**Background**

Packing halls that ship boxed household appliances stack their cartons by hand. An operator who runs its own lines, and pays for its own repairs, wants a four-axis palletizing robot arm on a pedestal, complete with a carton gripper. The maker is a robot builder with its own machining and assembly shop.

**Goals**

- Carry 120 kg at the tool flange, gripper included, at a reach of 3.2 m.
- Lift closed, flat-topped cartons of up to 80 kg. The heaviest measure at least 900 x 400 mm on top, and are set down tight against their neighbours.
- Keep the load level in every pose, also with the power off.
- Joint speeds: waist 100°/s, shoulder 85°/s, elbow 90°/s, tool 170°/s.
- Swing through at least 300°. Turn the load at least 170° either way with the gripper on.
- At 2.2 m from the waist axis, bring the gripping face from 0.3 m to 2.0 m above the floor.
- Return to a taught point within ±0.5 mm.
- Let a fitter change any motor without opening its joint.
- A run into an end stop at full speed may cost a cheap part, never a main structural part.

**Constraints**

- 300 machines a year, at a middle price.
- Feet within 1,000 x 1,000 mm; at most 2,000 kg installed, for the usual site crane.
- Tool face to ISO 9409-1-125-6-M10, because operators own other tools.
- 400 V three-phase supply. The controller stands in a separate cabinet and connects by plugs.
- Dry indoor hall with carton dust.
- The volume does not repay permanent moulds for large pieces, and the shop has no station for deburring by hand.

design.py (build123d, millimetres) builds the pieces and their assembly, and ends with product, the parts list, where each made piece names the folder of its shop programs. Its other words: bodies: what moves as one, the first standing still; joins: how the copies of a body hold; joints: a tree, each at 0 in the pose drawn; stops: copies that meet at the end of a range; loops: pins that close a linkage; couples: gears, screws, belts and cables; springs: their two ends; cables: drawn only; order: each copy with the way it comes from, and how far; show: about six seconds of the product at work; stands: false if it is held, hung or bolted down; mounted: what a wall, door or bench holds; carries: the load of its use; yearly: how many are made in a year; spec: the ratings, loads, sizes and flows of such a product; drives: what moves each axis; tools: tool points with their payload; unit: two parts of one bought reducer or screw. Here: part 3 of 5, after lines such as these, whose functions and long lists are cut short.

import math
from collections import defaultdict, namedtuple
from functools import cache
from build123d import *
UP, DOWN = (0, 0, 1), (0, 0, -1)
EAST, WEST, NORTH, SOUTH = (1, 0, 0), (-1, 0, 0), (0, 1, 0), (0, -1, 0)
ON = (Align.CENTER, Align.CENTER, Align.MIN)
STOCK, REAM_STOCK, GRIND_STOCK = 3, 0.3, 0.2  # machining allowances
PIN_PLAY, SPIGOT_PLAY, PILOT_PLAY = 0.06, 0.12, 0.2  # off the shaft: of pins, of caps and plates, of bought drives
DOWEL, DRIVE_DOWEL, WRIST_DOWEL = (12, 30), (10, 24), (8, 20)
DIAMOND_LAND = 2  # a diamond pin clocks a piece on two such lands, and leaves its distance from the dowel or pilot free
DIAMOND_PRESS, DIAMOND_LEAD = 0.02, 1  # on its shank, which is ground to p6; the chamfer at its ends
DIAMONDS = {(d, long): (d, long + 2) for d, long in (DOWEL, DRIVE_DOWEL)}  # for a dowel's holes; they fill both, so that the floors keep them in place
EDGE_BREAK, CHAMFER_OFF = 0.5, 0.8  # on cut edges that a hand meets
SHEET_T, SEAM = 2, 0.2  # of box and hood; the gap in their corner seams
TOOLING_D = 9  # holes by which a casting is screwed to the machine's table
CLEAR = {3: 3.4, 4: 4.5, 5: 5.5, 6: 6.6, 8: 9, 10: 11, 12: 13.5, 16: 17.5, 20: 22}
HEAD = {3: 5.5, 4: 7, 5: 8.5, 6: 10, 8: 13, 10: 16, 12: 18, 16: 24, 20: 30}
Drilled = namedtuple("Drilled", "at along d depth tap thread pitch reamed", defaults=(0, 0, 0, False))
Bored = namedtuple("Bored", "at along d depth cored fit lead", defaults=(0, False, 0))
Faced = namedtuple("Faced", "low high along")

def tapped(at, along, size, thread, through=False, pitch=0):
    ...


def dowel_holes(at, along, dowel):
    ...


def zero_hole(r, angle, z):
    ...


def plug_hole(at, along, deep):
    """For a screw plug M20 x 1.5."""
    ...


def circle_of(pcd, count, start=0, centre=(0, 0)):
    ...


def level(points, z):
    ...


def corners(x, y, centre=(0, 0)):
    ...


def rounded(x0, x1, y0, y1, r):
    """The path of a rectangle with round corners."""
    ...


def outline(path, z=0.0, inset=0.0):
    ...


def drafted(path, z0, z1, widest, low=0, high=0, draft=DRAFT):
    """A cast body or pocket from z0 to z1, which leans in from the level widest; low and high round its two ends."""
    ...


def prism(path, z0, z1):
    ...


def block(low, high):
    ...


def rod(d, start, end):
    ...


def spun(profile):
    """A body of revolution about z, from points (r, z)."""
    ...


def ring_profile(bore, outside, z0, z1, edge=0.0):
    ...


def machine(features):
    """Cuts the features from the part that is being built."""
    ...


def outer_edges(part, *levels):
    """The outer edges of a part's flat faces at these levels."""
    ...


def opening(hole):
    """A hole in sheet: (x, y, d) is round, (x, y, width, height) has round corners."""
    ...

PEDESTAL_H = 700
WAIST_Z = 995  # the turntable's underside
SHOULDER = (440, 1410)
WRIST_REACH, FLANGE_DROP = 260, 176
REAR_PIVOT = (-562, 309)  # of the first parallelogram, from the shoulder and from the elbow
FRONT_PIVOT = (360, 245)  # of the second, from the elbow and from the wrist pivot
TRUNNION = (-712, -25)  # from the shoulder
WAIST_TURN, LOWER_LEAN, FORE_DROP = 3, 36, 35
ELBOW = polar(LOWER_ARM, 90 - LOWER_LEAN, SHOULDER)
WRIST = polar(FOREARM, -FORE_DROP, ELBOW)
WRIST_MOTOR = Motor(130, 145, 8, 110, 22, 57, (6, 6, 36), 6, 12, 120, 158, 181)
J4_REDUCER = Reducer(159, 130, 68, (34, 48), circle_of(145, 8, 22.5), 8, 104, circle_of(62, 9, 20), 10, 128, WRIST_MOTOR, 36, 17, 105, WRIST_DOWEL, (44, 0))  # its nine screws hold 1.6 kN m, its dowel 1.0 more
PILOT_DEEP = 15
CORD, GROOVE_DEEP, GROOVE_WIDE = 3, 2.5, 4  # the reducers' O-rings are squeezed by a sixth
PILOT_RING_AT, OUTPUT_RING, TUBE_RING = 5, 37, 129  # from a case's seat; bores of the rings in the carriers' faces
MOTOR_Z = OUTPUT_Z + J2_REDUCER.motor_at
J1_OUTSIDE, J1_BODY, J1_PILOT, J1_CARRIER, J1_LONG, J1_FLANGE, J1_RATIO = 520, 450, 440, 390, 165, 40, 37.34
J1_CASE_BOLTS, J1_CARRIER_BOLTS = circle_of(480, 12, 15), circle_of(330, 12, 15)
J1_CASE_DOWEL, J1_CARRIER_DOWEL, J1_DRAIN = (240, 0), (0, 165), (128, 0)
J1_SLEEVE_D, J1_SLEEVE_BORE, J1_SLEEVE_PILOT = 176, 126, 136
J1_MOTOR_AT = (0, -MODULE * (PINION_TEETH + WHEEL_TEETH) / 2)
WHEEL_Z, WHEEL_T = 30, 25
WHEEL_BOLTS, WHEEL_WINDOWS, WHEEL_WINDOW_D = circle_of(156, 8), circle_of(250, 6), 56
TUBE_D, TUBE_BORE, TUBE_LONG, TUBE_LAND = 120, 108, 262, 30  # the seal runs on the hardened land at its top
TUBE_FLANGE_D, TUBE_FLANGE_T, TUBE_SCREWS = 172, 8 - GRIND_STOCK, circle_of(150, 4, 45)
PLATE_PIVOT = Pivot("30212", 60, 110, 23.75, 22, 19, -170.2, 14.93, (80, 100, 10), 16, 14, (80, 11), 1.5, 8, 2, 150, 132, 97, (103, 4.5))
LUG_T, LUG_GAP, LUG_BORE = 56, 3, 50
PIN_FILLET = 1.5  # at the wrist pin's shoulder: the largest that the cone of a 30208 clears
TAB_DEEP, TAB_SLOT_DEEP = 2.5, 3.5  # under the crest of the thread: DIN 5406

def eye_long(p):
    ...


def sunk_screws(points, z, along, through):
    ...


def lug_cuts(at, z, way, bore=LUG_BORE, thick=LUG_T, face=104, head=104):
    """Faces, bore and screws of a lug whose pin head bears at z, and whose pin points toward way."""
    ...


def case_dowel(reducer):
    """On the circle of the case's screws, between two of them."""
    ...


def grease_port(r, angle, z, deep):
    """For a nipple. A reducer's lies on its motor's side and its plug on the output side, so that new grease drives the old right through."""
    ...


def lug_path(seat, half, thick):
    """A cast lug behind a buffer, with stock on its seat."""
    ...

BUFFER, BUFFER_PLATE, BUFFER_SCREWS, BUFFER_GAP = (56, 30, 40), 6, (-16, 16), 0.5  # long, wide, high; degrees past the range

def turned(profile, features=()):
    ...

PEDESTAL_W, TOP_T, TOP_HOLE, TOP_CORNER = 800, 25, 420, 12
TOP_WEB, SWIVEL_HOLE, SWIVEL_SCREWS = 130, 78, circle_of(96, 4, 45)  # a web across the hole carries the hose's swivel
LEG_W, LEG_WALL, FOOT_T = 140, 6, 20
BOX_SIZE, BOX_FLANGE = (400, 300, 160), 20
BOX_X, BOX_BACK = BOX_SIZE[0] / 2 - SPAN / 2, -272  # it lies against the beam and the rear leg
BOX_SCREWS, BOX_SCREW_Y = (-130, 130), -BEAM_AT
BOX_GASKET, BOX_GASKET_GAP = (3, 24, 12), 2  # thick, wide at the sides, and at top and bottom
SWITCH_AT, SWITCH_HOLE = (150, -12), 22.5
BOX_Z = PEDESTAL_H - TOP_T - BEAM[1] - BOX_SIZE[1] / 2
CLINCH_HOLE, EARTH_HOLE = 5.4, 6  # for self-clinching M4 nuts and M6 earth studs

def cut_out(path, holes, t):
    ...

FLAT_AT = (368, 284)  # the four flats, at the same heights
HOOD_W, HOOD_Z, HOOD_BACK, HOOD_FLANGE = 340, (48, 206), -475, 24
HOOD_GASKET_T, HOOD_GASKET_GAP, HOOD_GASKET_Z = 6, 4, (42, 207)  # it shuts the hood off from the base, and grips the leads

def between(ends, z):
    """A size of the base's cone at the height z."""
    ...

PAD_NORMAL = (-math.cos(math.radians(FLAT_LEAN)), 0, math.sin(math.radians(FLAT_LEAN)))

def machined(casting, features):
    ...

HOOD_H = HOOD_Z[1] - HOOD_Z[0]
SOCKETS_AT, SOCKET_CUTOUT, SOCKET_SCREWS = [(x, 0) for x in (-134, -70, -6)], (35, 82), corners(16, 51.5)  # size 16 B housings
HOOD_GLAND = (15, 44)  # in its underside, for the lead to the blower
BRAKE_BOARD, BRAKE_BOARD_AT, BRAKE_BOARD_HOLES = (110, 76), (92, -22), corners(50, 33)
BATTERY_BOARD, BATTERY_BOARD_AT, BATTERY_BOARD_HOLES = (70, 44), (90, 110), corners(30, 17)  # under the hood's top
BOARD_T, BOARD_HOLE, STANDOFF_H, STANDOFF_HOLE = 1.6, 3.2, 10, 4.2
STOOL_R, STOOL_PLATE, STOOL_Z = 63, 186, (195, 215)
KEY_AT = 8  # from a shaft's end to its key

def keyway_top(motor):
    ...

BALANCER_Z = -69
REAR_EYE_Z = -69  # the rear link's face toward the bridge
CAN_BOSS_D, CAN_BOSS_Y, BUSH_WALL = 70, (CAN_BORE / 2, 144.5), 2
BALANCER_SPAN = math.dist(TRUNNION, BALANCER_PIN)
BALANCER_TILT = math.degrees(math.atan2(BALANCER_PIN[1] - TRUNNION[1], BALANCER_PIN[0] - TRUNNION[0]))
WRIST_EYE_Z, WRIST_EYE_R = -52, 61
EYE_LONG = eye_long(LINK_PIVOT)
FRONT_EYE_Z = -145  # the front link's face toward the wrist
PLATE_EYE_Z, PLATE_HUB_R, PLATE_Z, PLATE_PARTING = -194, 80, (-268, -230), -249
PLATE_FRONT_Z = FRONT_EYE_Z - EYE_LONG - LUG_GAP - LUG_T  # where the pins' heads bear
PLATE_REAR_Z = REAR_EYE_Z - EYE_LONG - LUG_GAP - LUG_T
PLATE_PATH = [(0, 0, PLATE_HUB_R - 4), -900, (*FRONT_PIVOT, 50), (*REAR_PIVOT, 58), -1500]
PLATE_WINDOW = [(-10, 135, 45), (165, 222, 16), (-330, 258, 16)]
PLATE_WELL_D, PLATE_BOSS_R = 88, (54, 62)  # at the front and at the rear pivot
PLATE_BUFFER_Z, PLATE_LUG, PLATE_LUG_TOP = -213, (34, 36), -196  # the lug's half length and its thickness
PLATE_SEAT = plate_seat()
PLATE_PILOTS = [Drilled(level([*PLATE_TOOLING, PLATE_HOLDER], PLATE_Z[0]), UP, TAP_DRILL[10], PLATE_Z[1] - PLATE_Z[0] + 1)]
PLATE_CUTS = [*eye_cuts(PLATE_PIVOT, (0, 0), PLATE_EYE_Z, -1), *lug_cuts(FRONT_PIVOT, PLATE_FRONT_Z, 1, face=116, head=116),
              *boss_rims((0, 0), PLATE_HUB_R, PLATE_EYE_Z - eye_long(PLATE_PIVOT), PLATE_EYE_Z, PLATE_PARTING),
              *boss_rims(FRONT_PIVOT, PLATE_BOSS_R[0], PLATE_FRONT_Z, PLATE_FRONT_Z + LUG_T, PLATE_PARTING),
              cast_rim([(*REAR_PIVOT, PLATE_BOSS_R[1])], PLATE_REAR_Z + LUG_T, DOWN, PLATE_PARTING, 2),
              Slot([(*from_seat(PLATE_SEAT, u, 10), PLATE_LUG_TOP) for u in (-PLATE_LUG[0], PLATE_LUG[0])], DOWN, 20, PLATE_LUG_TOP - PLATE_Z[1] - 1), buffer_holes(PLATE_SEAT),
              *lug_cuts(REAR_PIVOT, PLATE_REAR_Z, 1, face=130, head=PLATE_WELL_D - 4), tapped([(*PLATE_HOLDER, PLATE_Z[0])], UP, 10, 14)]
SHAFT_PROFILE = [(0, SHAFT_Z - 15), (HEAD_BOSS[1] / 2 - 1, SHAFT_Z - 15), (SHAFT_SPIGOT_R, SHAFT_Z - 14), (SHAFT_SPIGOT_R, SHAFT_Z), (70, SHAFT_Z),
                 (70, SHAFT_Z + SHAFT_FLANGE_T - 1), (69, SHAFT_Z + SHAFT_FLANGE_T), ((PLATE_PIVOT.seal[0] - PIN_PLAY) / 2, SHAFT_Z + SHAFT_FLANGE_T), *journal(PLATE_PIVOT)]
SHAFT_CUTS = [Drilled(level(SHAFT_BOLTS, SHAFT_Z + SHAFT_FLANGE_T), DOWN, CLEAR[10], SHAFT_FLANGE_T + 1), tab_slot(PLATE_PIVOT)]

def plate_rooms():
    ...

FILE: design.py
@cache
def plate_casting():
    with BuildPart() as plate:
        add(drafted(PLATE_PATH, *PLATE_Z, PLATE_PARTING, 5, 5))
        add(drafted(PLATE_WINDOW, PLATE_PARTING, PLATE_Z[1] + 1, PLATE_Z[1] + 1, draft=3), mode=Mode.SUBTRACT)
        add(drafted(PLATE_WINDOW, PLATE_Z[0] - 1, PLATE_PARTING, PLATE_Z[0] - 1, draft=3), mode=Mode.SUBTRACT)
        add(drafted([(0, 0, PLATE_HUB_R)], PLATE_EYE_Z - eye_long(PLATE_PIVOT) - STOCK, PLATE_EYE_Z + STOCK, PLATE_PARTING))
        add(drafted([(*FRONT_PIVOT, PLATE_BOSS_R[0])], PLATE_FRONT_Z - STOCK, PLATE_FRONT_Z + LUG_T + STOCK, PLATE_PARTING))
        add(drafted([(*REAR_PIVOT, PLATE_BOSS_R[1])], PLATE_Z[0] - 4, PLATE_REAR_Z + LUG_T + STOCK, PLATE_PARTING, low=4, draft=2))
        add(drafted(lug_path(PLATE_SEAT, *PLATE_LUG), PLATE_Z[1] - 1, PLATE_LUG_TOP, PLATE_Z[1] - 1, high=3))
        add(plate_rooms(), mode=Mode.SUBTRACT)
    return plate.part


def make_triangular_plate():
    return machined(plate_casting(), PLATE_CUTS + PLATE_PILOTS)


def make_plate_shaft():
    return turned(SHAFT_PROFILE, SHAFT_CUTS)


# ---------------------------------------------------------------- wrist
# Drawn about the wrist pivot; the tool axis is parallel to y.

SIDE_Z, WRIST_PARTING = (-114, -86), -100
PLATFORM_Y, PLATFORM_HALF = (-54, -8), 114
SIDE_PATH = [(0, 0, 56), (WRIST_REACH + 100, PLATFORM_Y[0] + 10, 12), (420, 120, -46), (*FRONT_PIVOT, 48)]
SIDE_WINDOW = [(150, 30, 14), (255, 30, 14), (255, 92, 14)]
WRIST_LUG_Z = WRIST_EYE_Z - LUG_GAP - LUG_T
HORN_Z = FRONT_EYE_Z + LUG_GAP + LUG_T
PLATFORM_REAR = WRIST_REACH - PLATFORM_HALF
WRIST_WEB_Z, WRIST_WEB_BLEND = WRIST_EYE_Z - 6, 70  # a web on the side plate's inner face leads from the pivot's boss into the platform
WRIST_WEB_PATH = [(0, 0, 48), (PLATFORM_REAR + 30, PLATFORM_Y[0] + 7, 6), (PLATFORM_REAR + 30, PLATFORM_Y[1] - 7, 6),
                  (PLATFORM_REAR + 4, PLATFORM_Y[1] - 1 + WRIST_WEB_BLEND, -WRIST_WEB_BLEND)]
J4_SEAT_Y, J4_SKIRT_Y = -44, -58  # the reducer's flange lies between them
J4_OUTPUT_Y = J4_SEAT_Y - J4_REDUCER.flange[1]
J4_MOTOR_Y = J4_OUTPUT_Y + J4_REDUCER.motor_at
MOTOR_PLATE_SCREWS = [(x, y) for x in (-92, 92) for y in (-88, 48)]  # from the tool axis: x forward, y toward the side plate
MOTOR_PLATE_PATH = rounded(-PLATFORM_HALF, PLATFORM_HALF, -PLATFORM_HALF, 80, 24)
SKIRT_D, SKIRT_H, SKIRT_GAP = (174, 166), 83, 0.5  # the skirt bears on the reducer alone


def on_tool_axis(points, y):
    return [(WRIST_REACH + a, y, -b) for a, b in points]


WRIST_TOOLING = [(120, 80), (320, 40), (325, 165)]
WRIST_PILOTS = [Drilled(level(WRIST_TOOLING, SIDE_Z[0]), UP, TOOLING_D, SIDE_Z[1] - SIDE_Z[0] + 1),
                Drilled(on_tool_axis([(-40, -98), (40, -98)], PLATFORM_Y[1]), SOUTH, TOOLING_D, 50)]
WRIST_CUTS = [*lug_cuts((0, 0), WRIST_LUG_Z, 1, face=120, head=86), *lug_cuts(FRONT_PIVOT, HORN_Z, -1, face=112, head=86),
              Bored(on_tool_axis([(0, 0)], J4_SKIRT_Y - STOCK), NORTH, SKIRT_D[0] + 10, STOCK + SKIRT_GAP, J4_REDUCER.body - 8),
              Bored(on_tool_axis([(0, 0)], J4_SKIRT_Y), NORTH, J4_REDUCER.outside + 2, J4_SEAT_Y - J4_SKIRT_Y, J4_REDUCER.body - 8),
              Bored(on_tool_axis([(0, 0)], J4_SEAT_Y), NORTH, J4_REDUCER.body, STOCK + 1 - J4_SEAT_Y, J4_REDUCER.body - 8, True, 1),
              *[Faced((WRIST_REACH + x - 21, 0, -60.5), (WRIST_REACH + x + 21, STOCK + 1, 106), SOUTH) for x in (-92, 92)],
              tapped(on_tool_axis(J4_REDUCER.case_bolts, J4_SEAT_Y), NORTH, 8, 21),
              dowel_holes(on_tool_axis([case_dowel(J4_REDUCER)], J4_SEAT_Y), NORTH, WRIST_DOWEL),
              tapped(on_tool_axis(MOTOR_PLATE_SCREWS, 0), SOUTH, 8, 20)]


@cache
def wrist_platform():
    """The level part, with its pads, before the reducer's room is cored."""
    upright = Plane((WRIST_REACH, 0, 0), x_dir=EAST, z_dir=NORTH)
    with BuildPart() as platform:
        add(upright * prism(rounded(-PLATFORM_HALF, PLATFORM_HALF, -PLATFORM_HALF, -WRIST_PARTING + 2, 26), *PLATFORM_Y))
        add(upright * prism([(0, 0, SKIRT_D[0] / 2 + 2)], J4_SKIRT_Y - STOCK, PLATFORM_Y[0] + 1))
        for x in (-92, 92):
            add(upright * prism(rounded(x - 16, x + 16, -102, 60, 12), PLATFORM_Y[1] - 1, STOCK))
    return platform.part


def wrist_web():
    """It passes under the forearm's eye, and sweeps up into the platform's rear face."""
    with BuildPart() as web:
        add(drafted(WRIST_WEB_PATH, WRIST_PARTING, WRIST_WEB_Z + WRIST_WEB_BLEND + 5, WRIST_PARTING))
        with BuildSketch(Plane.XZ):
            with Locations((PLATFORM_REAR + 1, WRIST_WEB_Z)):
                RectangleRounded(2 * WRIST_REACH, WRIST_REACH, WRIST_WEB_BLEND, align=(Align.MAX, Align.MIN))
        extrude(amount=PLATFORM_HALF, both=True, mode=Mode.SUBTRACT)
        fillet(web.edges(Select.NEW).sort_by(Axis.Z)[:-1].filter_by(Axis.Y, reverse=True), 4)
    return web.part


@cache
def wrist_casting():
    with BuildPart() as wrist:
        add(drafted(SIDE_PATH, *SIDE_Z, WRIST_PARTING, 6, 4))
        add(drafted(SIDE_WINDOW, WRIST_PARTING, SIDE_Z[1] + 1, SIDE_Z[1] + 1, draft=4), mode=Mode.SUBTRACT)
        add(drafted(SIDE_WINDOW, SIDE_Z[0] - 1, WRIST_PARTING, SIDE_Z[0] - 1, draft=4), mode=Mode.SUBTRACT)
        add(drafted([(0, 0, 51)], WRIST_PARTING, WRIST_LUG_Z + LUG_T + STOCK, WRIST_PARTING))
        add(drafted([(*FRONT_PIVOT, 52)], HORN_Z - LUG_T - STOCK, HORN_Z + STOCK, WRIST_PARTING))
        add(wrist_platform())
        add(wrist_web())
        add(rod(J4_REDUCER.body - 8, (WRIST_REACH, -70, 0), (WRIST_REACH, 10, 0)), mode=Mode.SUBTRACT)
        add([rod(LUG_BORE - 10, (*at, -160), (*at, -40)) for at in ((0, 0), FRONT_PIVOT)], mode=Mode.SUBTRACT)
    return wrist.part


def make_wrist_housing():
    return machined(wrist_casting(), WRIST_CUTS + WRIST_PILOTS)


# Motor plate, skirt and tool flange are drawn about the tool axis, z up from the wrist pivot.
PLATE_SPIGOT_R, PLATE_SPIGOT_H, PLATE_HOLDER_AT = (J4_REDUCER.body - SPIGOT_PLAY) / 2, 14, (-70, -PLATFORM_HALF, 18)
MOTOR_PLATE_CUTS = [Bored([(0, 0, J4_MOTOR_Y)], DOWN, 60, J4_MOTOR_Y + PLATE_SPIGOT_H + 0.5),
                    Bored([(0, 0, J4_MOTOR_Y)], DOWN, WRIST_MOTOR.spigot, 6, 60, True, 1),
                    Bored(level(MOTOR_PLATE_SCREWS, J4_MOTOR_Y), DOWN, 15, 9),
                    Drilled(level(MOTOR_PLATE_SCREWS, J4_MOTOR_Y), DOWN, CLEAR[8], J4_MOTOR_Y + 1),
                    tapped(level(circle_of(WRIST_MOTOR.pcd, 4, 45), J4_MOTOR_Y), DOWN, 8, 20),
                    tapped([PLATE_HOLDER_AT], NORTH, 10, 14), grease_port(PLATFORM_HALF, 180, 14, 88)]
SKIRT_PROFILE = [(J4_REDUCER.body / 2 + 0.1, J4_SKIRT_Y), (J4_REDUCER.body / 2 + 0.1, J4_SKIRT_Y - SKIRT_H), (SKIRT_D[1] / 2 - 1, J4_SKIRT_Y - SKIRT_H),
                 (SKIRT_D[1] / 2, J4_SKIRT_Y - SKIRT_H + 1), (SKIRT_D[0] / 2, J4_SKIRT_Y - 10), (SKIRT_D[0] / 2, J4_SKIRT_Y)]
SKIRT_SCREW_Y = J4_SKIRT_Y - 68
SKIRT_CUTS = [Bored(level(J4_REDUCER.case_bolts, J4_SKIRT_Y - SKIRT_H), UP, 13.5, SKIRT_SCREW_Y - J4_SKIRT_Y + SKIRT_H),
              Drilled(level(J4_REDUCER.case_bolts, J4_SKIRT_Y - SKIRT_H), UP, CLEAR[8], SKIRT_H + 1), zero_hole(SKIRT_D[1] / 2 + 1, 180, J4_SKIRT_Y - SKIRT_H + 20)]
# ISO 9409-1-125-6-M10
FLANGE_D, FLANGE_T, FLANGE_BORE, FLANGE_BOLTS, FLANGE_DOWEL = 160, 33, 80, circle_of(125, 6, 30), (62.5, 0)
FLANGE_SCREW_Y = J4_OUTPUT_Y - 24
FLANGE_PROFILE = [(0, J4_OUTPUT_Y), (0, FLANGE_SCREW_Y), (FLANGE_BORE / 2, FLANGE_SCREW_Y), (FLANGE_BORE / 2, 1 - FLANGE_DROP), (FLANGE_BORE / 2 + 1, -FLANGE_DROP),
                  (FLANGE_D / 2 - 1, -FLANGE_DROP), (FLANGE_D / 2, 1 - FLANGE_DROP), (FLANGE_D / 2, FLANGE_T - FLANGE_DROP), (59, FLANGE_T - FLANGE_DROP), (59, J4_OUTPUT_Y + 3),
                  (J4_REDUCER.output / 2 + 0.5, J4_OUTPUT_Y + 3), (J4_REDUCER.output / 2, J4_OUTPUT_Y + 2.5), (J4_REDUCER.output / 2, J4_OUTPUT_Y)]
FLANGE_CUTS = [Drilled(level(J4_REDUCER.out_bolts, FLANGE_SCREW_Y), UP, CLEAR[10], J4_OUTPUT_Y - FLANGE_SCREW_Y + 1),
               tapped(level(FLANGE_BOLTS, -FLANGE_DROP), UP, 10, 20), Drilled([(*FLANGE_DOWEL, -FLANGE_DROP)], UP, 10, 12, reamed=True),
               plug_hole((0, 0, FLANGE_SCREW_Y), UP, J4_OUTPUT_Y - FLANGE_SCREW_Y + 1), dowel_holes([(*J4_REDUCER.out_dowel, J4_OUTPUT_Y)], DOWN, WRIST_DOWEL),
               zero_hole(FLANGE_D / 2, 180, FLANGE_T / 2 - FLANGE_DROP)]


def make_motor_plate():
    with BuildPart() as plate:
        extrude(Face(outline(MOTOR_PLATE_PATH)), J4_MOTOR_Y, UP)
        with Locations((0, 0, -PLATE_SPIGOT_H)):
            Cylinder(PLATE_SPIGOT_R, PLATE_SPIGOT_H, align=ON)
        chamfer(outer_edges(plate, -PLATE_SPIGOT_H, 0, J4_MOTOR_Y), EDGE_BREAK)
        machine(MOTOR_PLATE_CUTS)
    return plate.part


def make_reducer_skirt():
    return turned(SKIRT_PROFILE, SKIRT_CUTS)


def make_tool_flange():
    return turned(FLANGE_PROFILE, FLANGE_CUTS)


# ---------------------------------------------------------------- gripper

ADAPTER, ADAPTER_T, ADAPTER_CORNER, ADAPTER_HOLE = (500, 160), 15, 15, 60
CROSS_BEAM, CROSS_LONG, CROSS_AT = (60, 30), 620, (-190, 190)
BAR_W, BAR_H, BAR_LONG, BAR_AT, BAR_ROOF, BAR_WALL = 130, 55, 830, (-245, -112, 112, 245), 8, 4
END_CAP_T, FOAM_T, GASKET_T, GASKET_GAP = 15, 12, 2, 1.6
BAR_RIB_AT, BAR_RIB = 26, (11, 17)  # two ribs under the roof take blind threads, so that no screw enters the chamber
BAR_TOP = -ADAPTER_T - CROSS_BEAM[1]
BAR_SCREWS = corners(BAR_W / 2 - 8, BAR_H / 2 - 9)
SUCTION_AT, SUCTION_D, FOAM_CELL = [(80 * k - 360, y) for k in range(10) for y in (-28, 28)], 2, (60, 36)
BEND_AT, BEND_D, BEND_SPIGOT, FEED_AT, SENSE_AT = (-345, 345), 56, 40, 130, 395
BEND_LEG = 20  # so low, the bends pass under the raised forearm
CORNER, CORNER_WALL, CORNER_HOLE_AT = (48, 76, CROSS_BEAM[1]), 4, 26  # corner brackets between beams and bars
ADAPTER_SCREW_Y = (-66, 66)
ADAPTER_SCREWS = [(x, y) for x in CROSS_AT for y in ADAPTER_SCREW_Y]
VALVE_X, VALVE_SCREWS = 172, [(236, -38), (236, 38)]
ADAPTER_CUTS = [Drilled(level(FLANGE_BOLTS, 0), DOWN, CLEAR[10], ADAPTER_T + 1), Drilled([(*FLANGE_DOWEL, 0)], DOWN, 10, ADAPTER_T + 2, reamed=True),
                Drilled(level(ADAPTER_SCREWS, 0), DOWN, CLEAR[8], ADAPTER_T + 1), tapped(level(VALVE_SCREWS, 0), DOWN, 6, ADAPTER_T, True)]
CROSS_CUTS = [Drilled([(0, y + s, CROSS_BEAM[1] / 2) for y in BAR_AT for s in (-BAR_RIB_AT, BAR_RIB_AT)], DOWN, CLEAR[6], CROSS_BEAM[1] + 1),
              tapped([(0, y, CROSS_BEAM[1] / 2) for y in ADAPTER_SCREW_Y], DOWN, 8, 19),
              tapped([(CROSS_BEAM[0] / 2, y, 0) for y in BAR_AT], WEST, 6, 12)]


def bar_section():
    """Outside and chamber of the extruded bar, about its middle."""
    w, h, wall = BAR_W / 2, BAR_H / 2, BAR_WALL
    side = [(w - 2, -h), (w, 2 - h), (w, -6), (w - 1.5, -4), (w - 1.5, 4), (w, 6), (w, h - 2), (w - 2, h)]
    room = [(w - 15, wall - h), (w - 15, 15 - h), (w - wall - 1, 15 - h), (w - wall - 1, h - 15), (w - 15, h - 15), (w - 15, h - BAR_ROOF)]
    outer, inner = BAR_RIB_AT + BAR_RIB[0] / 2, BAR_RIB_AT - BAR_RIB[0] / 2
    room += [(outer, h - BAR_ROOF), (outer, h - BAR_RIB[1]), (inner, h - BAR_RIB[1]), (inner, h - BAR_ROOF)]
    return [half + [(-y, z) for y, z in half[::-1]] for half in (side, room)]


CORNER_SCREW_X = CROSS_AT[1] + CROSS_BEAM[0] / 2 + CORNER_HOLE_AT
BAR_CUTS = [Drilled(level(SUCTION_AT, -BAR_H / 2), UP, SUCTION_D, BAR_WALL + 1),
            Drilled([(x, 0, BAR_H / 2) for x in BEND_AT], DOWN, BEND_SPIGOT, BAR_ROOF + 1),
            tapped([(FEED_AT, 0, BAR_H / 2)], DOWN, 30, BAR_ROOF, True, 1.5),
            tapped([(SENSE_AT, 0, BAR_H / 2)], DOWN, 10, BAR_ROOF, True, 1),
            tapped([(x, y, BAR_H / 2) for x in (*CROSS_AT, -CORNER_SCREW_X, CORNER_SCREW_X) for y in (-BAR_RIB_AT, BAR_RIB_AT)], DOWN, 6, 11.5)._replace(depth=13.5),
            *[tapped([(side * BAR_LONG / 2, y, z) for y, z in BAR_SCREWS], (-side, 0, 0), 5, 14) for side in (1, -1)]]
END_CAP_PATH = rounded(-BAR_W / 2, BAR_W / 2, -BAR_H / 2, BAR_H / 2, 3)
END_CAP_CUTS = sunk_screws(BAR_SCREWS, END_CAP_T, DOWN, END_CAP_T)


def make_adapter_plate():
    with BuildPart() as plate:
        with BuildSketch():
            RectangleRounded(*ADAPTER, ADAPTER_CORNER)
            Circle(ADAPTER_HOLE / 2, mode=Mode.SUBTRACT)
        extrude(amount=-ADAPTER_T)
        chamfer(outer_edges(plate, 0, -ADAPTER_T), EDGE_BREAK)
        machine(ADAPTER_CUTS)
    return plate.part


def make_cross_beam():
    with BuildPart() as beam:
        with BuildSketch(Plane.XZ):
            RectangleRounded(*CROSS_BEAM, EDGE_BREAK)
        extrude(amount=CROSS_LONG / 2, both=True)
        machine(CROSS_CUTS)
    return beam.part


def make_vacuum_bar():
    outside, chamber = bar_section()
    with BuildPart() as bar:
        with BuildSketch(Plane.YZ):
            Polygon(*outside, align=None)
            Polygon(*chamber, align=None, mode=Mode.SUBTRACT)
        extrude(amount=BAR_LONG / 2, both=True)
        machine(BAR_CUTS)
    return bar.part


def make_end_cap():
    with BuildPart() as cap:
        extrude(Face(outline(END_CAP_PATH)), END_CAP_T, UP)
        machine(END_CAP_CUTS)
    return cap.part


def gasket_holes():
    return [opening((*at, CLEAR[5])) for at in BAR_SCREWS]


def make_end_gasket():
    return cut_out(END_CAP_PATH, gasket_holes(), GASKET_T)


def foam_cells():
    return [opening((*at, *FOAM_CELL)) for at in SUCTION_AT]


FOAM_PATH = rounded(-BAR_LONG / 2 - END_CAP_T, BAR_LONG / 2 + END_CAP_T, -BAR_W / 2, BAR_W / 2, 3)


def make_foam_pad():
    return cut_out(FOAM_PATH, foam_cells(), FOAM_T)


# ---------------------------------------------------------------- bought parts, to their catalogue sizes

@cache
def make_screw(size, long):
    """ISO 4762"""
    r, head = size / 2, HEAD[size] / 2
    with BuildPart() as screw:
        add(spun([(0, -long), (r - 0.6, -long), (r, 0.6 - long), (r, 0), (head, 0), (head, 0.9 * size), (head - 0.1 * size, size), (0, size)]))
        with BuildSketch(Plane.XY.offset(size)):
            RegularPolygon(0.42 * size, 6, major_radius=False)
        extrude(amount=-0.55 * size, mode=Mode.SUBTRACT)
    return screw.part


def make_dowel(d, long):
    """ISO 2338"""
    return turned([(0, 0), (0.4 * d, 0), (d / 2, 0.1 * d), (d / 2, long - 0.1 * d), (0.4 * d, long), (0, long)])


def make_diamond_pin(d, long):
    """Its lower half is pressed in. Its head is relieved toward +x and -x, and bears on the two lands between."""
    r, head, land, half = (d + DIAMOND_PRESS) / 2, (d - PIN_PLAY) / 2, DIAMOND_LAND / 2, long / 2
    with BuildPart() as pin:
        add(spun([(0, 0), (r - DIAMOND_LEAD, 0), (r, DIAMOND_LEAD), (r, half), (head, half), (head, long - DIAMOND_LEAD), (head - DIAMOND_LEAD, long), (0, long)]))
        flank = math.sqrt(head ** 2 - land ** 2)
        with BuildSketch(Plane.XY.offset(half)):
            Polygon((land, -r), (r, -r), (r, r), (land, r), (land, flank), (0.38 * d, 0), (land, -flank), align=None)
            mirror(about=Plane.YZ)
        extrude(amount=half, mode=Mode.SUBTRACT)
    return pin.part


def make_anchor():
    """Stud, washer and nut."""
    with BuildPart() as anchor:
        Cylinder(10, FOOT_T + 32, align=ON)
        with Locations((0, 0, FOOT_T)):
            Cylinder(18.5, 3, align=ON)
        with BuildSketch(Plane.XY.offset(FOOT_T + 3)):
            RegularPolygon(15, 6, major_radius=False)
        extrude(amount=18)
    return anchor.part


def motor_section(motor, inset=0):
    """The body's outline: a square with its corners cleared for the screws."""
    half, notch = motor.square / 2 - 2 - inset, motor.pcd / 2 / math.sqrt(2) - HEAD[motor.bolt] / 2 - 3 - inset
    quarter = [(half, -notch), (half, notch), (notch + 6, notch), (notch, notch + 6)]
    return Face(Wire.make_polygon([Vector(x, y).rotate(Axis.Z, 90 * k) for k in range(4) for x, y in quarter]))


def motor_sockets(motor):
    """Mouths of the power and the encoder plug; both face +y."""
    return (motor.square / 2 + 17, 34, motor.stator - 28), (motor.square * 0.26 + 13, 28, (motor.brake + motor.encoder) / 2)


def make_stator(motor):
    half, r, room = motor.square / 2, motor.shaft / 2 + 0.05, 0.28 * motor.square
    with BuildPart() as stator:
        with BuildSketch():
            Rectangle(motor.square, motor.square)
            chamfer(vertices(), 0.06 * motor.square)
            with Locations(*circle_of(motor.pcd, 4, 45)):
                Circle(CLEAR[motor.bolt] / 2, mode=Mode.SUBTRACT)
        extrude(amount=motor.flange)
        add(rod(motor.spigot - PILOT_PLAY, (0, 0, -4), (0, 0, 0)))
        extrude(motor_section(motor), motor.stator, UP)
        for turn in range(0, 360, 90):  # flutes
            add([block((half - 5, y - 4, motor.flange + 12), (half, y + 4, motor.stator - 50)).rotate(Axis.Z, turn) for y in (-0.19 * motor.square, 0.19 * motor.square)], mode=Mode.SUBTRACT)
        x, y, z = motor_sockets(motor)[0]
        add([rod(30, (half - 4, 0, z), (x, 0, z)), rod(32, (x, -17, z), (x, y, z))])
        add(spun([(0, -5), (r, -5), (r, motor.flange + 10), (room, motor.flange + 10), (room, motor.stator - 20), (r, motor.stator - 20), (r, motor.stator), (0, motor.stator)]), mode=Mode.SUBTRACT)
    return stator.part


def make_brake(motor):
    with BuildPart() as brake:
        extrude(motor_section(motor, 1).moved(Pos(0, 0, motor.stator)), motor.brake - motor.stator, UP)
        add(rod(motor.shaft + 0.1, (0, 0, motor.stator), (0, 0, motor.brake)), mode=Mode.SUBTRACT)
        near, far = 0.26 * motor.square, 0.41 * motor.square
        with Locations(*level(corners(near, far) + corners(far, near), motor.brake - 5)):  # the eight sunk screws of its end shield
            Cylinder(5, 5, align=ON, mode=Mode.SUBTRACT)
            add(socket_plug([(0, 0), (HEAD[5] / 2, 0), (HEAD[5] / 2, 4), (0, 4)], 4, 3))
    return brake.part


def make_encoder(motor):
    half = 0.26 * motor.square
    x, y, z = motor_sockets(motor)[1]
    with BuildPart() as encoder:
        add(drafted(rounded(-half, half, -half, half, 0.6 * half), motor.brake, motor.encoder - 3, motor.brake, high=4, draft=4))
        add(rod(1.15 * half, (0, 0, motor.encoder - 4), (0, 0, motor.encoder)))
        add([rod(14, (half - 6, 0, z), (x, 0, z)), rod(17, (x, -9, z), (x, y, z))])
        add(rod(motor.shaft + 0.1, (0, 0, motor.brake), (0, 0, motor.brake + 11)), mode=Mode.SUBTRACT)
    return encoder.part


def key_outline(motor):
    wide, _, long = motor.key
    return Plane.YZ * outline([(0, KEY_AT - motor.shaft_long + k, wide / 2) for k in (wide / 2, long - wide / 2)])


def make_key(motor):
    """DIN 6885 A"""
    with BuildPart() as key:
        extrude(Face(key_outline(motor)).moved(Pos(motor.shaft / 2 - 0.6 * motor.key[1], 0, 0)), motor.key[1], EAST)
    return key.part


def make_rotor(motor):
    r, stack, end = motor.shaft / 2 - 0.005, 0.28 * motor.square - 1, -motor.shaft_long
    with BuildPart() as rotor:
        add(spun([(motor.end_bolt / 2, end), (r - 1, end), (r, end + 1), (r, motor.flange + 10.1), (stack, motor.flange + 10.1), (stack, motor.stator - 20.1), (r, motor.stator - 20.1),
                  (r, motor.brake + 10), (0, motor.brake + 10), (0, end + 22), (motor.end_bolt / 2, end + 22)]))
        add(make_key(motor), mode=Mode.SUBTRACT)
    return rotor.part


def bearing_ribs(r, z0, z1):
    """Where a reducer's carrier runs in its case: the two angular-contact bearings."""
    return [(r, z0 + 8), (r - 9, z0 + 17), (r - 9, z1 - 17), (r, z1 - 8)]


def pilot_groove(d, seat):
    """For the O-ring on a case's pilot."""
    return spun(ring_profile(d - 2 * GROOVE_DEEP, d, seat + PILOT_RING_AT - GROOVE_WIDE / 2, seat + PILOT_RING_AT + GROOVE_WIDE / 2))


def face_groove(bore, face):
    return spun(ring_profile(bore + CORD - GROOVE_WIDE, bore + CORD + GROOVE_WIDE, face, face + GROOVE_DEEP))


def dowel_room(at, dowel, face, way):
    return rod(dowel[0] + 0.02, (*at, face), (*at, face + way * (dowel[1] / 2 + 1.5)))


def make_reducer_case(unit):
    r, body, (z0, z1) = unit.output / 2 + 0.05, (unit.body - PILOT_PLAY) / 2, unit.flange
    with BuildPart() as case:
        add(spun([(r, 7), (body - 1, 7), (body, 8), (body, z0), (unit.outside / 2, z0), (unit.outside / 2, z1), (body, z1), (body, z1 + PILOT_DEEP - 1),
                  (body - 5, z1 + PILOT_DEEP), (body - 5, unit.long), (r, unit.long), *bearing_ribs(r, 10, unit.long)[::-1]]))
        add([rod(CLEAR[unit.bolt], (*at, z0), (*at, z1)) for at in unit.case_bolts] + [pilot_groove(unit.body, z1), dowel_room(case_dowel(unit), unit.dowel, z1, -1)], mode=Mode.SUBTRACT)
    return case.part


def gear_room(unit):
    """Radii of the input gear's shank and socket, and the height at which they meet."""
    return unit.socket / 4 + 1, unit.socket / 2, unit.motor_at - unit.motor.shaft_long - 8


def make_reducer_carrier(unit):
    r, pilot = unit.output / 2 - 0.01, (unit.output - PILOT_PLAY) / 2
    shank, socket, step = gear_room(unit)
    bore = [(socket + 2, unit.long), (socket + 2, step - 2), (shank + 0.05, step - 2)] if step < unit.long else [(shank + 0.05, unit.long)]
    with BuildPart() as carrier:
        add(spun([(shank + 0.05, 0), (r - 1, 0), (pilot, 1), (pilot, 7), (r, 7), *bearing_ribs(r, 10, unit.long), (r, unit.long), *bore]))
        add([rod(unit.out_bolt, (*at, 0), (*at, 1.75 * unit.out_bolt)) for at in unit.out_bolts] + [face_groove(OUTPUT_RING, 0), dowel_room(unit.out_dowel, unit.dowel, 0, 1)], mode=Mode.SUBTRACT)
        add([rod(6, (*at, 0), (*at, unit.long)) for at in circle_of(2 * shank, 3)], mode=Mode.SUBTRACT)  # the grease's way past cranks and discs
    return carrier.part


def make_input_gear(unit):
    """Supplied with the reducer; its teeth are not drawn."""
    motor = unit.motor
    shank, socket, step = gear_room(unit)
    end, top, hole = unit.motor_at - motor.shaft_long, unit.motor_at - 10, CLEAR[motor.end_bolt] / 2
    with BuildPart() as gear:
        add(spun([(hole, unit.gear_at), (shank, unit.gear_at), (shank, step), (socket, step), (socket, top), (motor.shaft / 2, top), (motor.shaft / 2, end), (hole, end)]))
        add(block((0, -motor.key[0] / 2, end + 4), (keyway_top(motor), motor.key[0] / 2, top)), mode=Mode.SUBTRACT)
    return gear.part


def make_waist_case():
    r, pilot = J1_CARRIER / 2 + 0.05, (J1_PILOT - PILOT_PLAY) / 2
    with BuildPart() as case:
        add(spun([(r, 20 - J1_LONG), (J1_BODY / 2, 20 - J1_LONG), (J1_BODY / 2, -J1_FLANGE), (J1_OUTSIDE / 2, -J1_FLANGE), (J1_OUTSIDE / 2, 0), (pilot, 0), (pilot, 9), (pilot - 1, 10),
                  (r, 10), *bearing_ribs(r, 20 - J1_LONG, 10)[::-1]]))
        add([rod(CLEAR[12], (*at, -J1_FLANGE), (*at, 0)) for at in J1_CASE_BOLTS] + [pilot_groove(J1_PILOT, 0), dowel_room(J1_CASE_DOWEL, DRIVE_DOWEL, 0, -1)], mode=Mode.SUBTRACT)
    return case.part


def make_waist_carrier():
    r, pilot, sleeve, bore = J1_CARRIER / 2 - 0.01, (J1_CARRIER - PILOT_PLAY) / 2, J1_SLEEVE_D / 2 + 0.05, (TUBE_D + PILOT_PLAY) / 2
    with BuildPart() as carrier:
        add(spun([(bore, -J1_LONG), (r - 1, -J1_LONG), (pilot, 1 - J1_LONG), (pilot, 10 - J1_LONG), (r, 10 - J1_LONG), *bearing_ribs(r, 20 - J1_LONG, 10), (r, 10),
                  (sleeve, 10), (sleeve, -30.1), (sleeve + 8, -30.1), (sleeve + 8, -50.1), (bore + 2, -50.1), (bore + 2, 40 - J1_LONG), (bore, 40 - J1_LONG)]))
        for size, long, points in ((16, 28, J1_CARRIER_BOLTS), (6, 14, TUBE_SCREWS)):
            add([rod(size, (*at, -J1_LONG), (*at, long - J1_LONG)) for at in points], mode=Mode.SUBTRACT)
        add([face_groove(TUBE_RING, -J1_LONG), Pos(*J1_DRAIN) * face_groove(OUTPUT_RING, -J1_LONG), dowel_room(J1_CARRIER_DOWEL, DRIVE_DOWEL, -J1_LONG, 1)], mode=Mode.SUBTRACT)
        add(rod(18, (*J1_DRAIN, -J1_LONG), (*J1_DRAIN, 10)), mode=Mode.SUBTRACT)  # the grease's way past cranks and discs
    return carrier.part


def make_waist_sleeve():
    """The reducer's centre gear; its teeth are not drawn."""
    r, bore, pilot = J1_SLEEVE_D / 2, J1_SLEEVE_BORE / 2, (J1_SLEEVE_PILOT - PILOT_PLAY) / 2
    with BuildPart() as sleeve:
        add(spun([(bore, -50), (r + 7, -50), (r + 7, -30.2), (r, -30.2), (r, WHEEL_Z), (pilot, WHEEL_Z), (pilot, WHEEL_Z + 9), (pilot - 1, WHEEL_Z + 10), (bore, WHEEL_Z + 10)]))
        add([rod(8, (*at, WHEEL_Z - 20), (*at, WHEEL_Z)) for at in WHEEL_BOLTS], mode=Mode.SUBTRACT)
    return sleeve.part


def raceway(p, z):
    return (z - p.apex) * math.tan(math.radians(p.angle))


def make_bearing_cup(p):
    """Its back lies on z = 0."""
    return turned([(raceway(p, 0) + 0.04, 0), (p.outside / 2 - 1, 0), (p.outside / 2, 1), (p.outside / 2, p.cup), (raceway(p, p.cup) + 0.04, p.cup)])


def make_bearing_cone(p):
    """Inner ring, rollers and cage as one ring."""
    r, front, rib = p.bore / 2, p.width - p.cone, p.bore / 2 + 0.17 * (p.outside - p.bore)
    return turned([(r, front), (rib - 3, front), (rib - 3, front + 1.5), (raceway(p, front + 1.5), front + 1.5), (raceway(p, p.cup - 1), p.cup - 1), (rib, p.width - 3),
                   (rib, p.width), (r + PIN_FILLET, p.width), (r, p.width - PIN_FILLET)])


def ball_track(r, wide):
    return [(r + 3, 0), (r + 3, 3), (r + 6, 6), (r + 6, wide - 6), (r + 3, wide - 3), (r + 3, wide)]


def make_inner_ring(bore, outside, wide):
    """Inner ring, balls and seals as one ring."""
    return turned([(bore / 2, wide - 1), (bore / 2, 1), (bore / 2 + 1, 0), *ball_track((bore + outside) / 4 - 0.02, wide), (bore / 2 + 1, wide)])


def make_outer_ring(bore, outside, wide):
    return turned([(outside / 2 - 1, 0), (outside / 2, 1), (outside / 2, wide - 1), (outside / 2 - 1, wide), *ball_track((bore + outside) / 4, wide)[::-1]])


def make_shaft_seal(shaft, outside, wide):
    r, h = shaft / 2, (outside - shaft) / 2
    case = [(0.93, 0), (1, 0.1), (1, 0.9), (0.93, 1), (0.74, 1), (0.72, 0.28)]
    lip = [(0.3, 0.28), (0.36, 0.88), (0.23, 0.95), (0, 0.72), (0.205, 0.28), (0.22, 0)]
    return turned([(r + a * h, b * wide) for a, b in case] + [(r + a * wide, b * wide) for a, b in lip])


def make_slotted_nut(p):
    """DIN 981"""
    outside, high = p.nut
    with BuildPart() as nut:
        add(spun(ring_profile(p.bore, outside, 0, high, 0.5)))
        add([block((outside / 2 - 2.5, -3, 0), (outside, 3, high)).rotate(Axis.Z, 90 * k) for k in range(4)], mode=Mode.SUBTRACT)
    return nut.part

def make_tab_washer(p):
    """DIN 5406."""
    outside = p.nut[0] / 2
    with BuildPart() as washer:
        add(spun(ring_profile(p.bore + 0.2, 2 * outside, 0, p.washer)))
        add(block((p.bore / 2 - TAB_DEEP, -p.tab / 2, 0), (p.bore / 2 + 1, p.tab / 2, p.washer)))
    return washer.part


def make_o_ring(bore, cord):
    with BuildPart() as ring:
        Torus((bore + cord) / 2, cord / 2)
    return ring.part


def make_bush(shaft, long, flange=0):
    """A wrapped composite bush; a flange lies under z = 0."""
    r = shaft / 2
    collar = [(r + BUSH_WALL, 0), (flange / 2, 0), (flange / 2, -BUSH_WALL), (r, -BUSH_WALL)] if flange else [(r + BUSH_WALL, 0), (r, 0)]
    return turned([(r, long), (r + BUSH_WALL, long), *collar])


def make_buffer():
    """Its steel plate lies on z = 0."""
    long, wide, high = BUFFER
    with BuildPart() as buffer:
        Box(long, wide, high, align=ON)
        fillet(buffer.edges().group_by(Axis.Z)[-1], 2)
        with Locations(*[(u, 0, high) for u in BUFFER_SCREWS]):
            CounterBoreHole(CLEAR[6] / 2, 5.5, high - BUFFER_PLATE)
    return buffer.part


def make_grease_nipple():
    """DIN 71412 A, M10 x 1"""
    with BuildPart() as nipple:
        add(spun([(0, -5.5), (5, -5.5), (5, 2), (2.3, 6), (2.3, 9), (3.25, 11), (2, 14), (0, 14)]))
        with BuildSketch(Plane.XY.offset(1.5)):
            RegularPolygon(5.5, 6, major_radius=False)
        extrude(amount=4)
    return nipple.part


def socket_plug(profile, across, deep):
    with BuildPart() as plug:
        add(spun(profile))
        with BuildSketch(Plane.XY.offset(profile[-1][1])):
            RegularPolygon(across / 2, 6, major_radius=False)
        extrude(amount=-deep, mode=Mode.SUBTRACT)
    return plug.part


def make_set_screw(size, long):
    """ISO 4026"""
    r = size / 2
    return socket_plug([(0, -long), (r - 0.6, -long), (r, 0.6 - long), (r, 0), (0, 0)], size / 2, 1.3 * size)


def make_vent_plug():
    """DIN 906, M10 x 1."""
    return socket_plug([(0, -8), (5, -8), (5, 0), (0, 0)], 5, 4)


def make_screw_plug():
    """DIN 906, M20 x 1.5."""
    return socket_plug([(0, -10), (10, -10), (10, 0), (0, 0)], 10, 5)


HOSE_D, CONDUIT_D, HOLDER_STUD = 50, 34, 11
HOLDERS = {"Lead clamp": (28, 31), "Conduit holder": (CONDUIT_D, 31), "Hose holder": (HOSE_D, 53)}  # what each holds, and how high
SWIVEL_ENDS, SWIVEL_FLANGE, SWIVEL_BORE = (-70, 75), (112, 8), 42


def make_swivel_body():
    """Its flange bears on z = 0; its bearing and seal are not drawn."""
    r, bore, (flange_d, t) = SWIVEL_HOLE / 2 - 1, SWIVEL_BORE / 2, SWIVEL_FLANGE
    profile = [(bore, SWIVEL_ENDS[0]), (HOSE_D / 2, SWIVEL_ENDS[0]), (HOSE_D / 2, -30), (r, -30), (r, -t), (flange_d / 2, -t), (flange_d / 2, 0), (r, 0), (r, 34), (r - 1, 35),
               (28, 35), (28, 25), (33, 25), (33, -15), (bore, -15)]
    return turned(profile, [Drilled(level(SWIVEL_SCREWS, 0), DOWN, CLEAR[6], t + 1)])


def make_swivel_rotor():
    bore, play = SWIVEL_BORE / 2, 0.05
    return turned([(bore, play - 15), (33 - play, play - 15), (33 - play, 25 - play), (28 - play, 25 - play), (28 - play, 40), (HOSE_D / 2, 40), (HOSE_D / 2, SWIVEL_ENDS[1]), (bore, SWIVEL_ENDS[1])])


def make_holder(d, high):
    """A ring along x on a foot with an M10 stud."""
    with BuildPart() as holder:
        add(rod(d + 14, (-15, 0, high), (15, 0, high)))
        add([rod(26, (0, 0, 0), (0, 0, high - d / 2 - 2)), rod(10, (0, 0, -HOLDER_STUD), (0, 0, 0))])
        add(rod(d + 1, (-16, 0, high), (16, 0, high)), mode=Mode.SUBTRACT)
    return holder.part


def make_base_socket():
    """Panel housing with its plug latched on by a lever at each end; the panel lies at z = 0 and the plug toward -z."""
    with BuildPart() as socket:
        add(prism(rounded(-21.5, 21.5, -56.5, 56.5, 4), -4, 0))
        add([prism(rounded(-17, 17, -40.5, 40.5, 5), 0, 18), prism(rounded(-21, 21, -46, 46, 6), -30, -4), drafted(rounded(-21, 21, -46, 46, 10), -88, -30, -30, low=6, draft=3)])
        add([block((-11, side * 44, -38), (11, side * 60, -20)) for side in (1, -1)] + [rod(24, (0, -40, -66), (0, -68, -66))])
        add([rod(CLEAR[4], (*at, -4), (*at, 0)) for at in SOCKET_SCREWS], mode=Mode.SUBTRACT)
    return socket.part


# Switches and glands in a panel from z = 0 to SHEET_T: thread, pitch, head across and high, length behind, bore; nut across flats and high.
Fitting = namedtuple("Fitting", "d pitch head high deep bore nut")
FITTINGS = {"Cable gland": Fitting(25, 1.5, 33, 24, 10, 14, (32, 6)), "Blower switch": Fitting(22, 1, 34, 22, 60, 0, (28, 5)), "Brake button": Fitting(16, 1, 22, 8, 28, 0, (19, 3))}


def make_fitting(f):
    r, head, bore = f.d / 2, f.head / 2, f.bore / 2
    return turned([(bore, -f.high), (head - 4, -f.high), (head - 3, -4), (head, -3), (head, 0), (r, 0), (r, 9), (r - 1, 10), (r - 1.5, f.deep), (bore, f.deep)])


def make_nut(d, across, high):
    with BuildPart() as nut:
        with BuildSketch():
            RegularPolygon(across / 2, 6, major_radius=False)
            Circle(d / 2, mode=Mode.SUBTRACT)
        extrude(amount=high)
    return nut.part


def make_standoff():
    """Self-clinching, M3"""
    return turned(ring_profile(3, STANDOFF_HOLE, 0, STANDOFF_H))


def make_clinch_nut():
    """Self-clinching, M4"""
    return turned([(2, -0.9), (CLINCH_HOLE / 2, -0.9), (CLINCH_HOLE / 2, 0), (3.95, 0), (3.95, 2), (2, 2)])


EARTH_LUG_Z = SHEET_T + 2


def make_earth_stud():
    """Self-clinching, M6 x 16, with toothed washer, ring lug and nut."""
    with BuildPart() as stud:
        add(spun([(0, 0), (EARTH_HOLE / 2, 0), (EARTH_HOLE / 2, SHEET_T), (6, SHEET_T), (6, SHEET_T + 4), (3, SHEET_T + 4), (3, 16), (0, 16)]))
        with BuildSketch(Plane.XY.offset(SHEET_T + 4)):
            RegularPolygon(5, 6, major_radius=False)
        extrude(amount=5)
    return stud.part


def make_hose_bend():
    """Joins the chambers of two neighbouring bars."""
    half, r = (BAR_AT[1] - BAR_AT[0]) / 2, BEND_D / 2
    with BuildPart() as bend:
        with BuildSketch(Plane.XY.offset(BEND_LEG)):
            with Locations((0, half)):
                Circle(r)
                Circle(BEND_SPIGOT / 2 - 3, mode=Mode.SUBTRACT)
        revolve(axis=Axis((0, 0, BEND_LEG), EAST), revolution_arc=180)
        leg = spun([(BEND_SPIGOT / 2 - 3, -BAR_ROOF), (BEND_SPIGOT / 2 - 0.05, -BAR_ROOF), (BEND_SPIGOT / 2 - 0.05, 0), (r, 0), (r, BEND_LEG), (BEND_SPIGOT / 2 - 3, BEND_LEG)])
        add([leg.moved(Pos(0, y, 0)) for y in (-half, half)])
    return bend.part


def make_corner_bracket():
    """It stands on z = 0 against x = 0, with a gusset at each side."""
    (long, wide, high), t = CORNER, CORNER_WALL
    with BuildPart() as bracket:
        with BuildSketch(Plane.XZ):
            Polygon((0, 0), (long, 0), (long, t), (t, high), (0, high), align=None)
        extrude(amount=wide / 2, both=True)
        add(block((t, t - wide / 2, t), (long, wide / 2 - t, high)), mode=Mode.SUBTRACT)
        machine([Drilled([(CORNER_HOLE_AT, y, t) for y in (-BAR_RIB_AT, BAR_RIB_AT)], DOWN, CLEAR[6], t + 1), Drilled([(t, 0, high / 2)], WEST, CLEAR[6], t + 1)])
    return bracket.part


PORT_THREAD, TAIL_H, SENSE_D, FITTING_H = 16, 36, 8, 24


def make_tube_fitting():
    """Push-in, M10 x 1"""
    r = SENSE_D / 2
    with BuildPart() as fitting:
        with BuildSketch():
            RegularPolygon(7, 6, major_radius=False)
        extrude(amount=8)
        add(spun([(0, -6), (5, -6), (5, 1), (6.5, 1), (6.5, FITTING_H), (0, FITTING_H)]))
        add(spun([(0, -6), (r - 1, -6), (r - 1, 8), (r, 8), (r, FITTING_H), (0, FITTING_H)]), mode=Mode.SUBTRACT)
    return fitting.part


def make_port_plug():
    """DIN 908, M30 x 1.5"""
    return socket_plug([(0, -PORT_THREAD), (15, -PORT_THREAD), (15, 0), (18, 0), (18, 4), (0, 4)], 17, 9)


def make_hose_tail():
    """M30 x 1.5, for a 25 mm hose"""
    with BuildPart() as tail:
        with BuildSketch():
            RegularPolygon(18, 6, major_radius=False)
        extrude(amount=8)
        add(spun([(0, -PORT_THREAD), (15, -PORT_THREAD), (15, 1), (12.5, 1), (12.5, TAIL_H), (0, TAIL_H)]))
        Hole(10)
    return tail.part


VALVE_H, VALVE_INLET, VALVE_OUTLET = 90, (VALVE_X + 12, 66, 58), (FEED_AT, 58, 66)
VALVE_SOCKET, VALVE_SENSE = (VALVE_X + 32, 62, 20), (VALVE_X + 58, 16, 30)  # low on its sides, so that nothing stands up into the wrist's way


def make_vacuum_valve():
    """Manifold with release valve, filter and vacuum switch: the hose comes in from +y, and an outlet faces each side."""
    x = VALVE_X
    with BuildPart() as valve:
        add(prism(rounded(x - 74, x + 74, -50, 50, 8), 0, 8))
        add(drafted(rounded(x - 70, x + 50, -48, 48, 16), 8, VALVE_H, 8, high=10, draft=3))
        add([rod(HOSE_D, (VALVE_INLET[0], 20, VALVE_INLET[2]), VALVE_INLET), rod(26, (x, -14, VALVE_H - 2), (x, -14, VALVE_H + 14))])
        add([rod(14, (VALVE_SOCKET[0], 40, VALVE_SOCKET[2]), VALVE_SOCKET), *[rod(13, (x, side * VALVE_SENSE[1], VALVE_SENSE[2]), (VALVE_SENSE[0], side * VALVE_SENSE[1], VALVE_SENSE[2])) for side in (1, -1)]])
        add(rod(25, (VALVE_OUTLET[0], -VALVE_OUTLET[1], VALVE_OUTLET[2]), VALVE_OUTLET))
        add([rod(CLEAR[6], (*at, 0), (*at, 8)) for at in VALVE_SCREWS], mode=Mode.SUBTRACT)
    return valve.part


BLOWER_AT, BLOWER_Z, BLOWER_INLET = (-610, -130), 330, (-430, -130, 215)


def make_blower():
    """Side-channel blower on its skid, with filter and two silencers; its shaft lies along x."""
    along_x = Plane((0, 0, BLOWER_Z), x_dir=NORTH, z_dir=WEST)
    with BuildPart() as blower:
        add(along_x * spun([(0, -50), (120, -50), (160, -30), (168, 0), (160, 35), (120, 55), (118, 190), (100, 200), (100, 300), (80, 330), (0, 330)]))
        add([block((-250, y - 30, 0), (130, y + 30, 45)) for y in (-130, 130)] + [block((-200, -140, 44), (20, 140, 56)), block((-170, -70, 55), (-20, 70, BLOWER_Z - 90))])
        add(prism(rounded(-200, -90, -55, 55, 10), BLOWER_Z + 90, BLOWER_Z + 165))
        canister = lambda d, long: spun([(0, 0), (d / 2 - 8, 0), (d / 2, 8), (d / 2, 30), (d / 2 - 4, 30), (d / 2 - 4, long), (0, long)])
        for x, y, z, d, long in ((90, -200, 405, 136, 230), (60, -290, 175, 96, 330), (BLOWER_INLET[0], -230, 150, 96, 330)):
            add(Plane((x, y, z), z_dir=NORTH) * canister(d, long))
        add([rod(56, (90, 0, 405), (0, 0, 405)), rod(56, (60, 10, 175), (-30, 10, 190)), rod(56, (BLOWER_INLET[0], 60, 150), (-100, 60, 150)), rod(HOSE_D, (*BLOWER_INLET[:2], 160), BLOWER_INLET)])
    return blower.part


# ---------------------------------------------------------------- places, in the order of assembly

def side_view(at, angle=0):
    return Plane((at[0], 0, at[1]), x_dir=(math.cos(math.radians(angle)), 0, math.sin(math.radians(angle))), z_dir=SOUTH).location


def facing(at, way, x_dir=None):
    return Plane(at, x_dir=x_dir, z_dir=way).location


def point(frame, *at):
    return [round(v, 3) for v in (frame * Pos(*at)).position]


def heading(frame, way):
    return [round(b - a, 6) for a, b in zip(frame.position, (frame * Pos(*way)).position)]


def shifted(a, b):
    return a[0] + b[0], a[1] + b[1]


FLIP = Rot(180, 0, 0)
GROUND = Rot(0, 0, -WAIST_TURN)
BASE = GROUND * Pos(0, 0, PEDESTAL_H)
HOOD = BASE * facing((HOOD_BACK, 0, sum(HOOD_Z) / 2), EAST, NORTH)
BOX = GROUND * facing((BOX_X, BOX_BACK, BOX_Z), SOUTH, EAST)
COVER = BOX * Pos(0, 0, BOX_SIZE[2] + BOX_GASKET_GAP + SHEET_T) * FLIP
HOOD_PAD = BASE * facing((-between(FLAT_AT, HOOD_GASKET_Z[0]), 0, HOOD_GASKET_Z[0]), PAD_NORMAL, SOUTH)
BLOWER_GLAND = HOOD * facing((HOOD_GLAND[0], -HOOD_H / 2, HOOD_GLAND[1]), NORTH)
SWIVEL = GROUND * Pos(0, 0, PEDESTAL_H - TOP_T)
GLANDS = [BOX * facing((x, -BOX_SIZE[1] / 2, BOX_BACK - BOX_SCREW_Y), NORTH) for x in BOX_SCREWS]
SWITCH = COVER * Pos(SWITCH_AT[0], -SWITCH_AT[1], 0)
BRAKE_PLACE = HOOD * Pos(*BRAKE_BOARD_AT, 0)
BATTERY_PLACE = HOOD * facing((BATTERY_BOARD_AT[0], HOOD_H / 2, BATTERY_BOARD_AT[1]), SOUTH, EAST)
TABLE = Pos(0, 0, WAIST_Z)
CHEEK = side_view(SHOULDER)
ARM = side_view(SHOULDER, 90 - LOWER_LEAN)
FORE = side_view(ELBOW, -FORE_DROP)
PLATE = side_view(ELBOW)
HAND = side_view(WRIST)
REAR_LINK = side_view(shifted(SHOULDER, REAR_PIVOT), 90 - LOWER_LEAN) * Pos(0, 0, REAR_EYE_Z)
FRONT_LINK = side_view(shifted(ELBOW, FRONT_PIVOT), -FORE_DROP) * Pos(0, 0, FRONT_EYE_Z)
SWING = side_view(shifted(SHOULDER, TRUNNION), BALANCER_TILT) * Pos(0, 0, BALANCER_Z)
CAN = SWING * facing((0, 0, 0), EAST, NORTH)
ROD_EYE = SWING * Pos(BALANCER_SPAN, 0, -EYE_LONG / 2)
TOOL_AXIS = Pos(WRIST[0] + WRIST_REACH, 0, WRIST[1])
GRIPPER = TOOL_AXIS * Pos(0, 0, -FLANGE_DROP)
J1_MOTOR = TABLE * Pos(*J1_MOTOR_AT, STOOL_Z[1]) * Rot(0, 0, -90)
J2_MOTOR = CHEEK * Pos(0, 0, MOTOR_Z) * Rot(0, 0, 180)
J3_MOTOR = FORE * Pos(0, 0, MOTOR_Z)
J4_MOTOR = TOOL_AXIS * Pos(0, 0, J4_MOTOR_Y) * Rot(0, 0, -90)
NEAR, FAR = SOUTH, NORTH

PLACES, BODIES, JOINS, STEPS = defaultdict(list), defaultdict(list), [], [[]]


def copy_of(piece, body, place):
    PLACES[piece].append(place)
    BODIES[body].append(name := f"{piece}-{len(PLACES[piece])}")
    return name


def step(names, way=None, travel=0, **more):
    STEPS[-1].append({"put": list(names), **({"from": list(way), "travel": travel} if way else {}), **more})
    return names


def put(piece, body, places, way=None, travel=0, **more):
    """Copies of one piece that go on in one step, from the side way."""
    return step([copy_of(piece, body, p) for p in (places if isinstance(places, list) else [places])], way, travel, **more)


def stick(piece, body, place, travel, way=UP):
    """One copy that comes in along an axis of its own."""
    return put(piece, body, place, heading(place, way), travel)[0]


def screws(size, long, body, frame, heads, out=UP, over=2):
    return put(f"Screw M{size}x{long}", body, [frame * facing(at, out) for at in heads], heading(frame, out), long + over)


def join(how, one, others):
    JOINS.extend([one, other, how] for other in ([others] if isinstance(others, str) else others))


def begin_group():
    STEPS.append([])


def end_group(name, way, travel):
    steps = STEPS.pop()
    STEPS[-1].append({"group": name, "steps": steps})
    step([f"@{name}"], way, travel)


def dowels(size, body, holder, frame, mouths, out=UP):
    """Each is pressed half its length into its hole."""
    places = [frame * facing(at, out) * Pos(0, 0, -size[1] / 2) for at in mouths]
    join("press", holder, put("Dowel {}x{}".format(*size), body, places, heading(frame, out), size[1]))


def diamond_pin(size, body, holder, frame, mouth, out=UP, centre=None):
    """Pressed in like a dowel. Its reliefs face along the line from centre, the dowel that it is paired with, or from the pilot on the frame's axis."""
    d, long = DIAMONDS[size]
    place = frame * facing(mouth, out, Vector(mouth) - Vector(centre or (0, 0, mouth[2]))) * Pos(0, 0, -long / 2)
    join("press", holder, put(f"Diamond pin {d}x{long}", body, place, heading(frame, out), long))


def dowel_and_diamond(size, body, holders, frame, mouths, out=UP):
    dowels(size, body, holders[0], frame, mouths[:1], out)
    diamond_pin(size, body, holders[-1], frame, mouths[1], out, mouths[0])


def fit_buffers(body, frame, seats):
    for at, way in seats:
        place = frame * facing(at, way, (way[1], -way[0], 0))
        stick("Stop buffer", body, place, 15)
        screws(6, 20, body, place, [(u, 0, BUFFER_PLATE) for u in BUFFER_SCREWS], over=BUFFER[2])


def fit_motor(kind, motor, body, rotor, place, way=None, travel=0):
    """The parts of one servo motor go on together, with the key in the shaft."""
    names = [copy_of(f"{kind} motor {part}", rotor if part in ("rotor", "key") else body, place) for part in ("stator", "rotor", "brake", "encoder", "key")]
    return step(names, way, travel)


def motor_screws(motor, long, body, place):
    screws(motor.bolt, long, body, place, level(circle_of(motor.pcd, 4, 45), motor.flange))
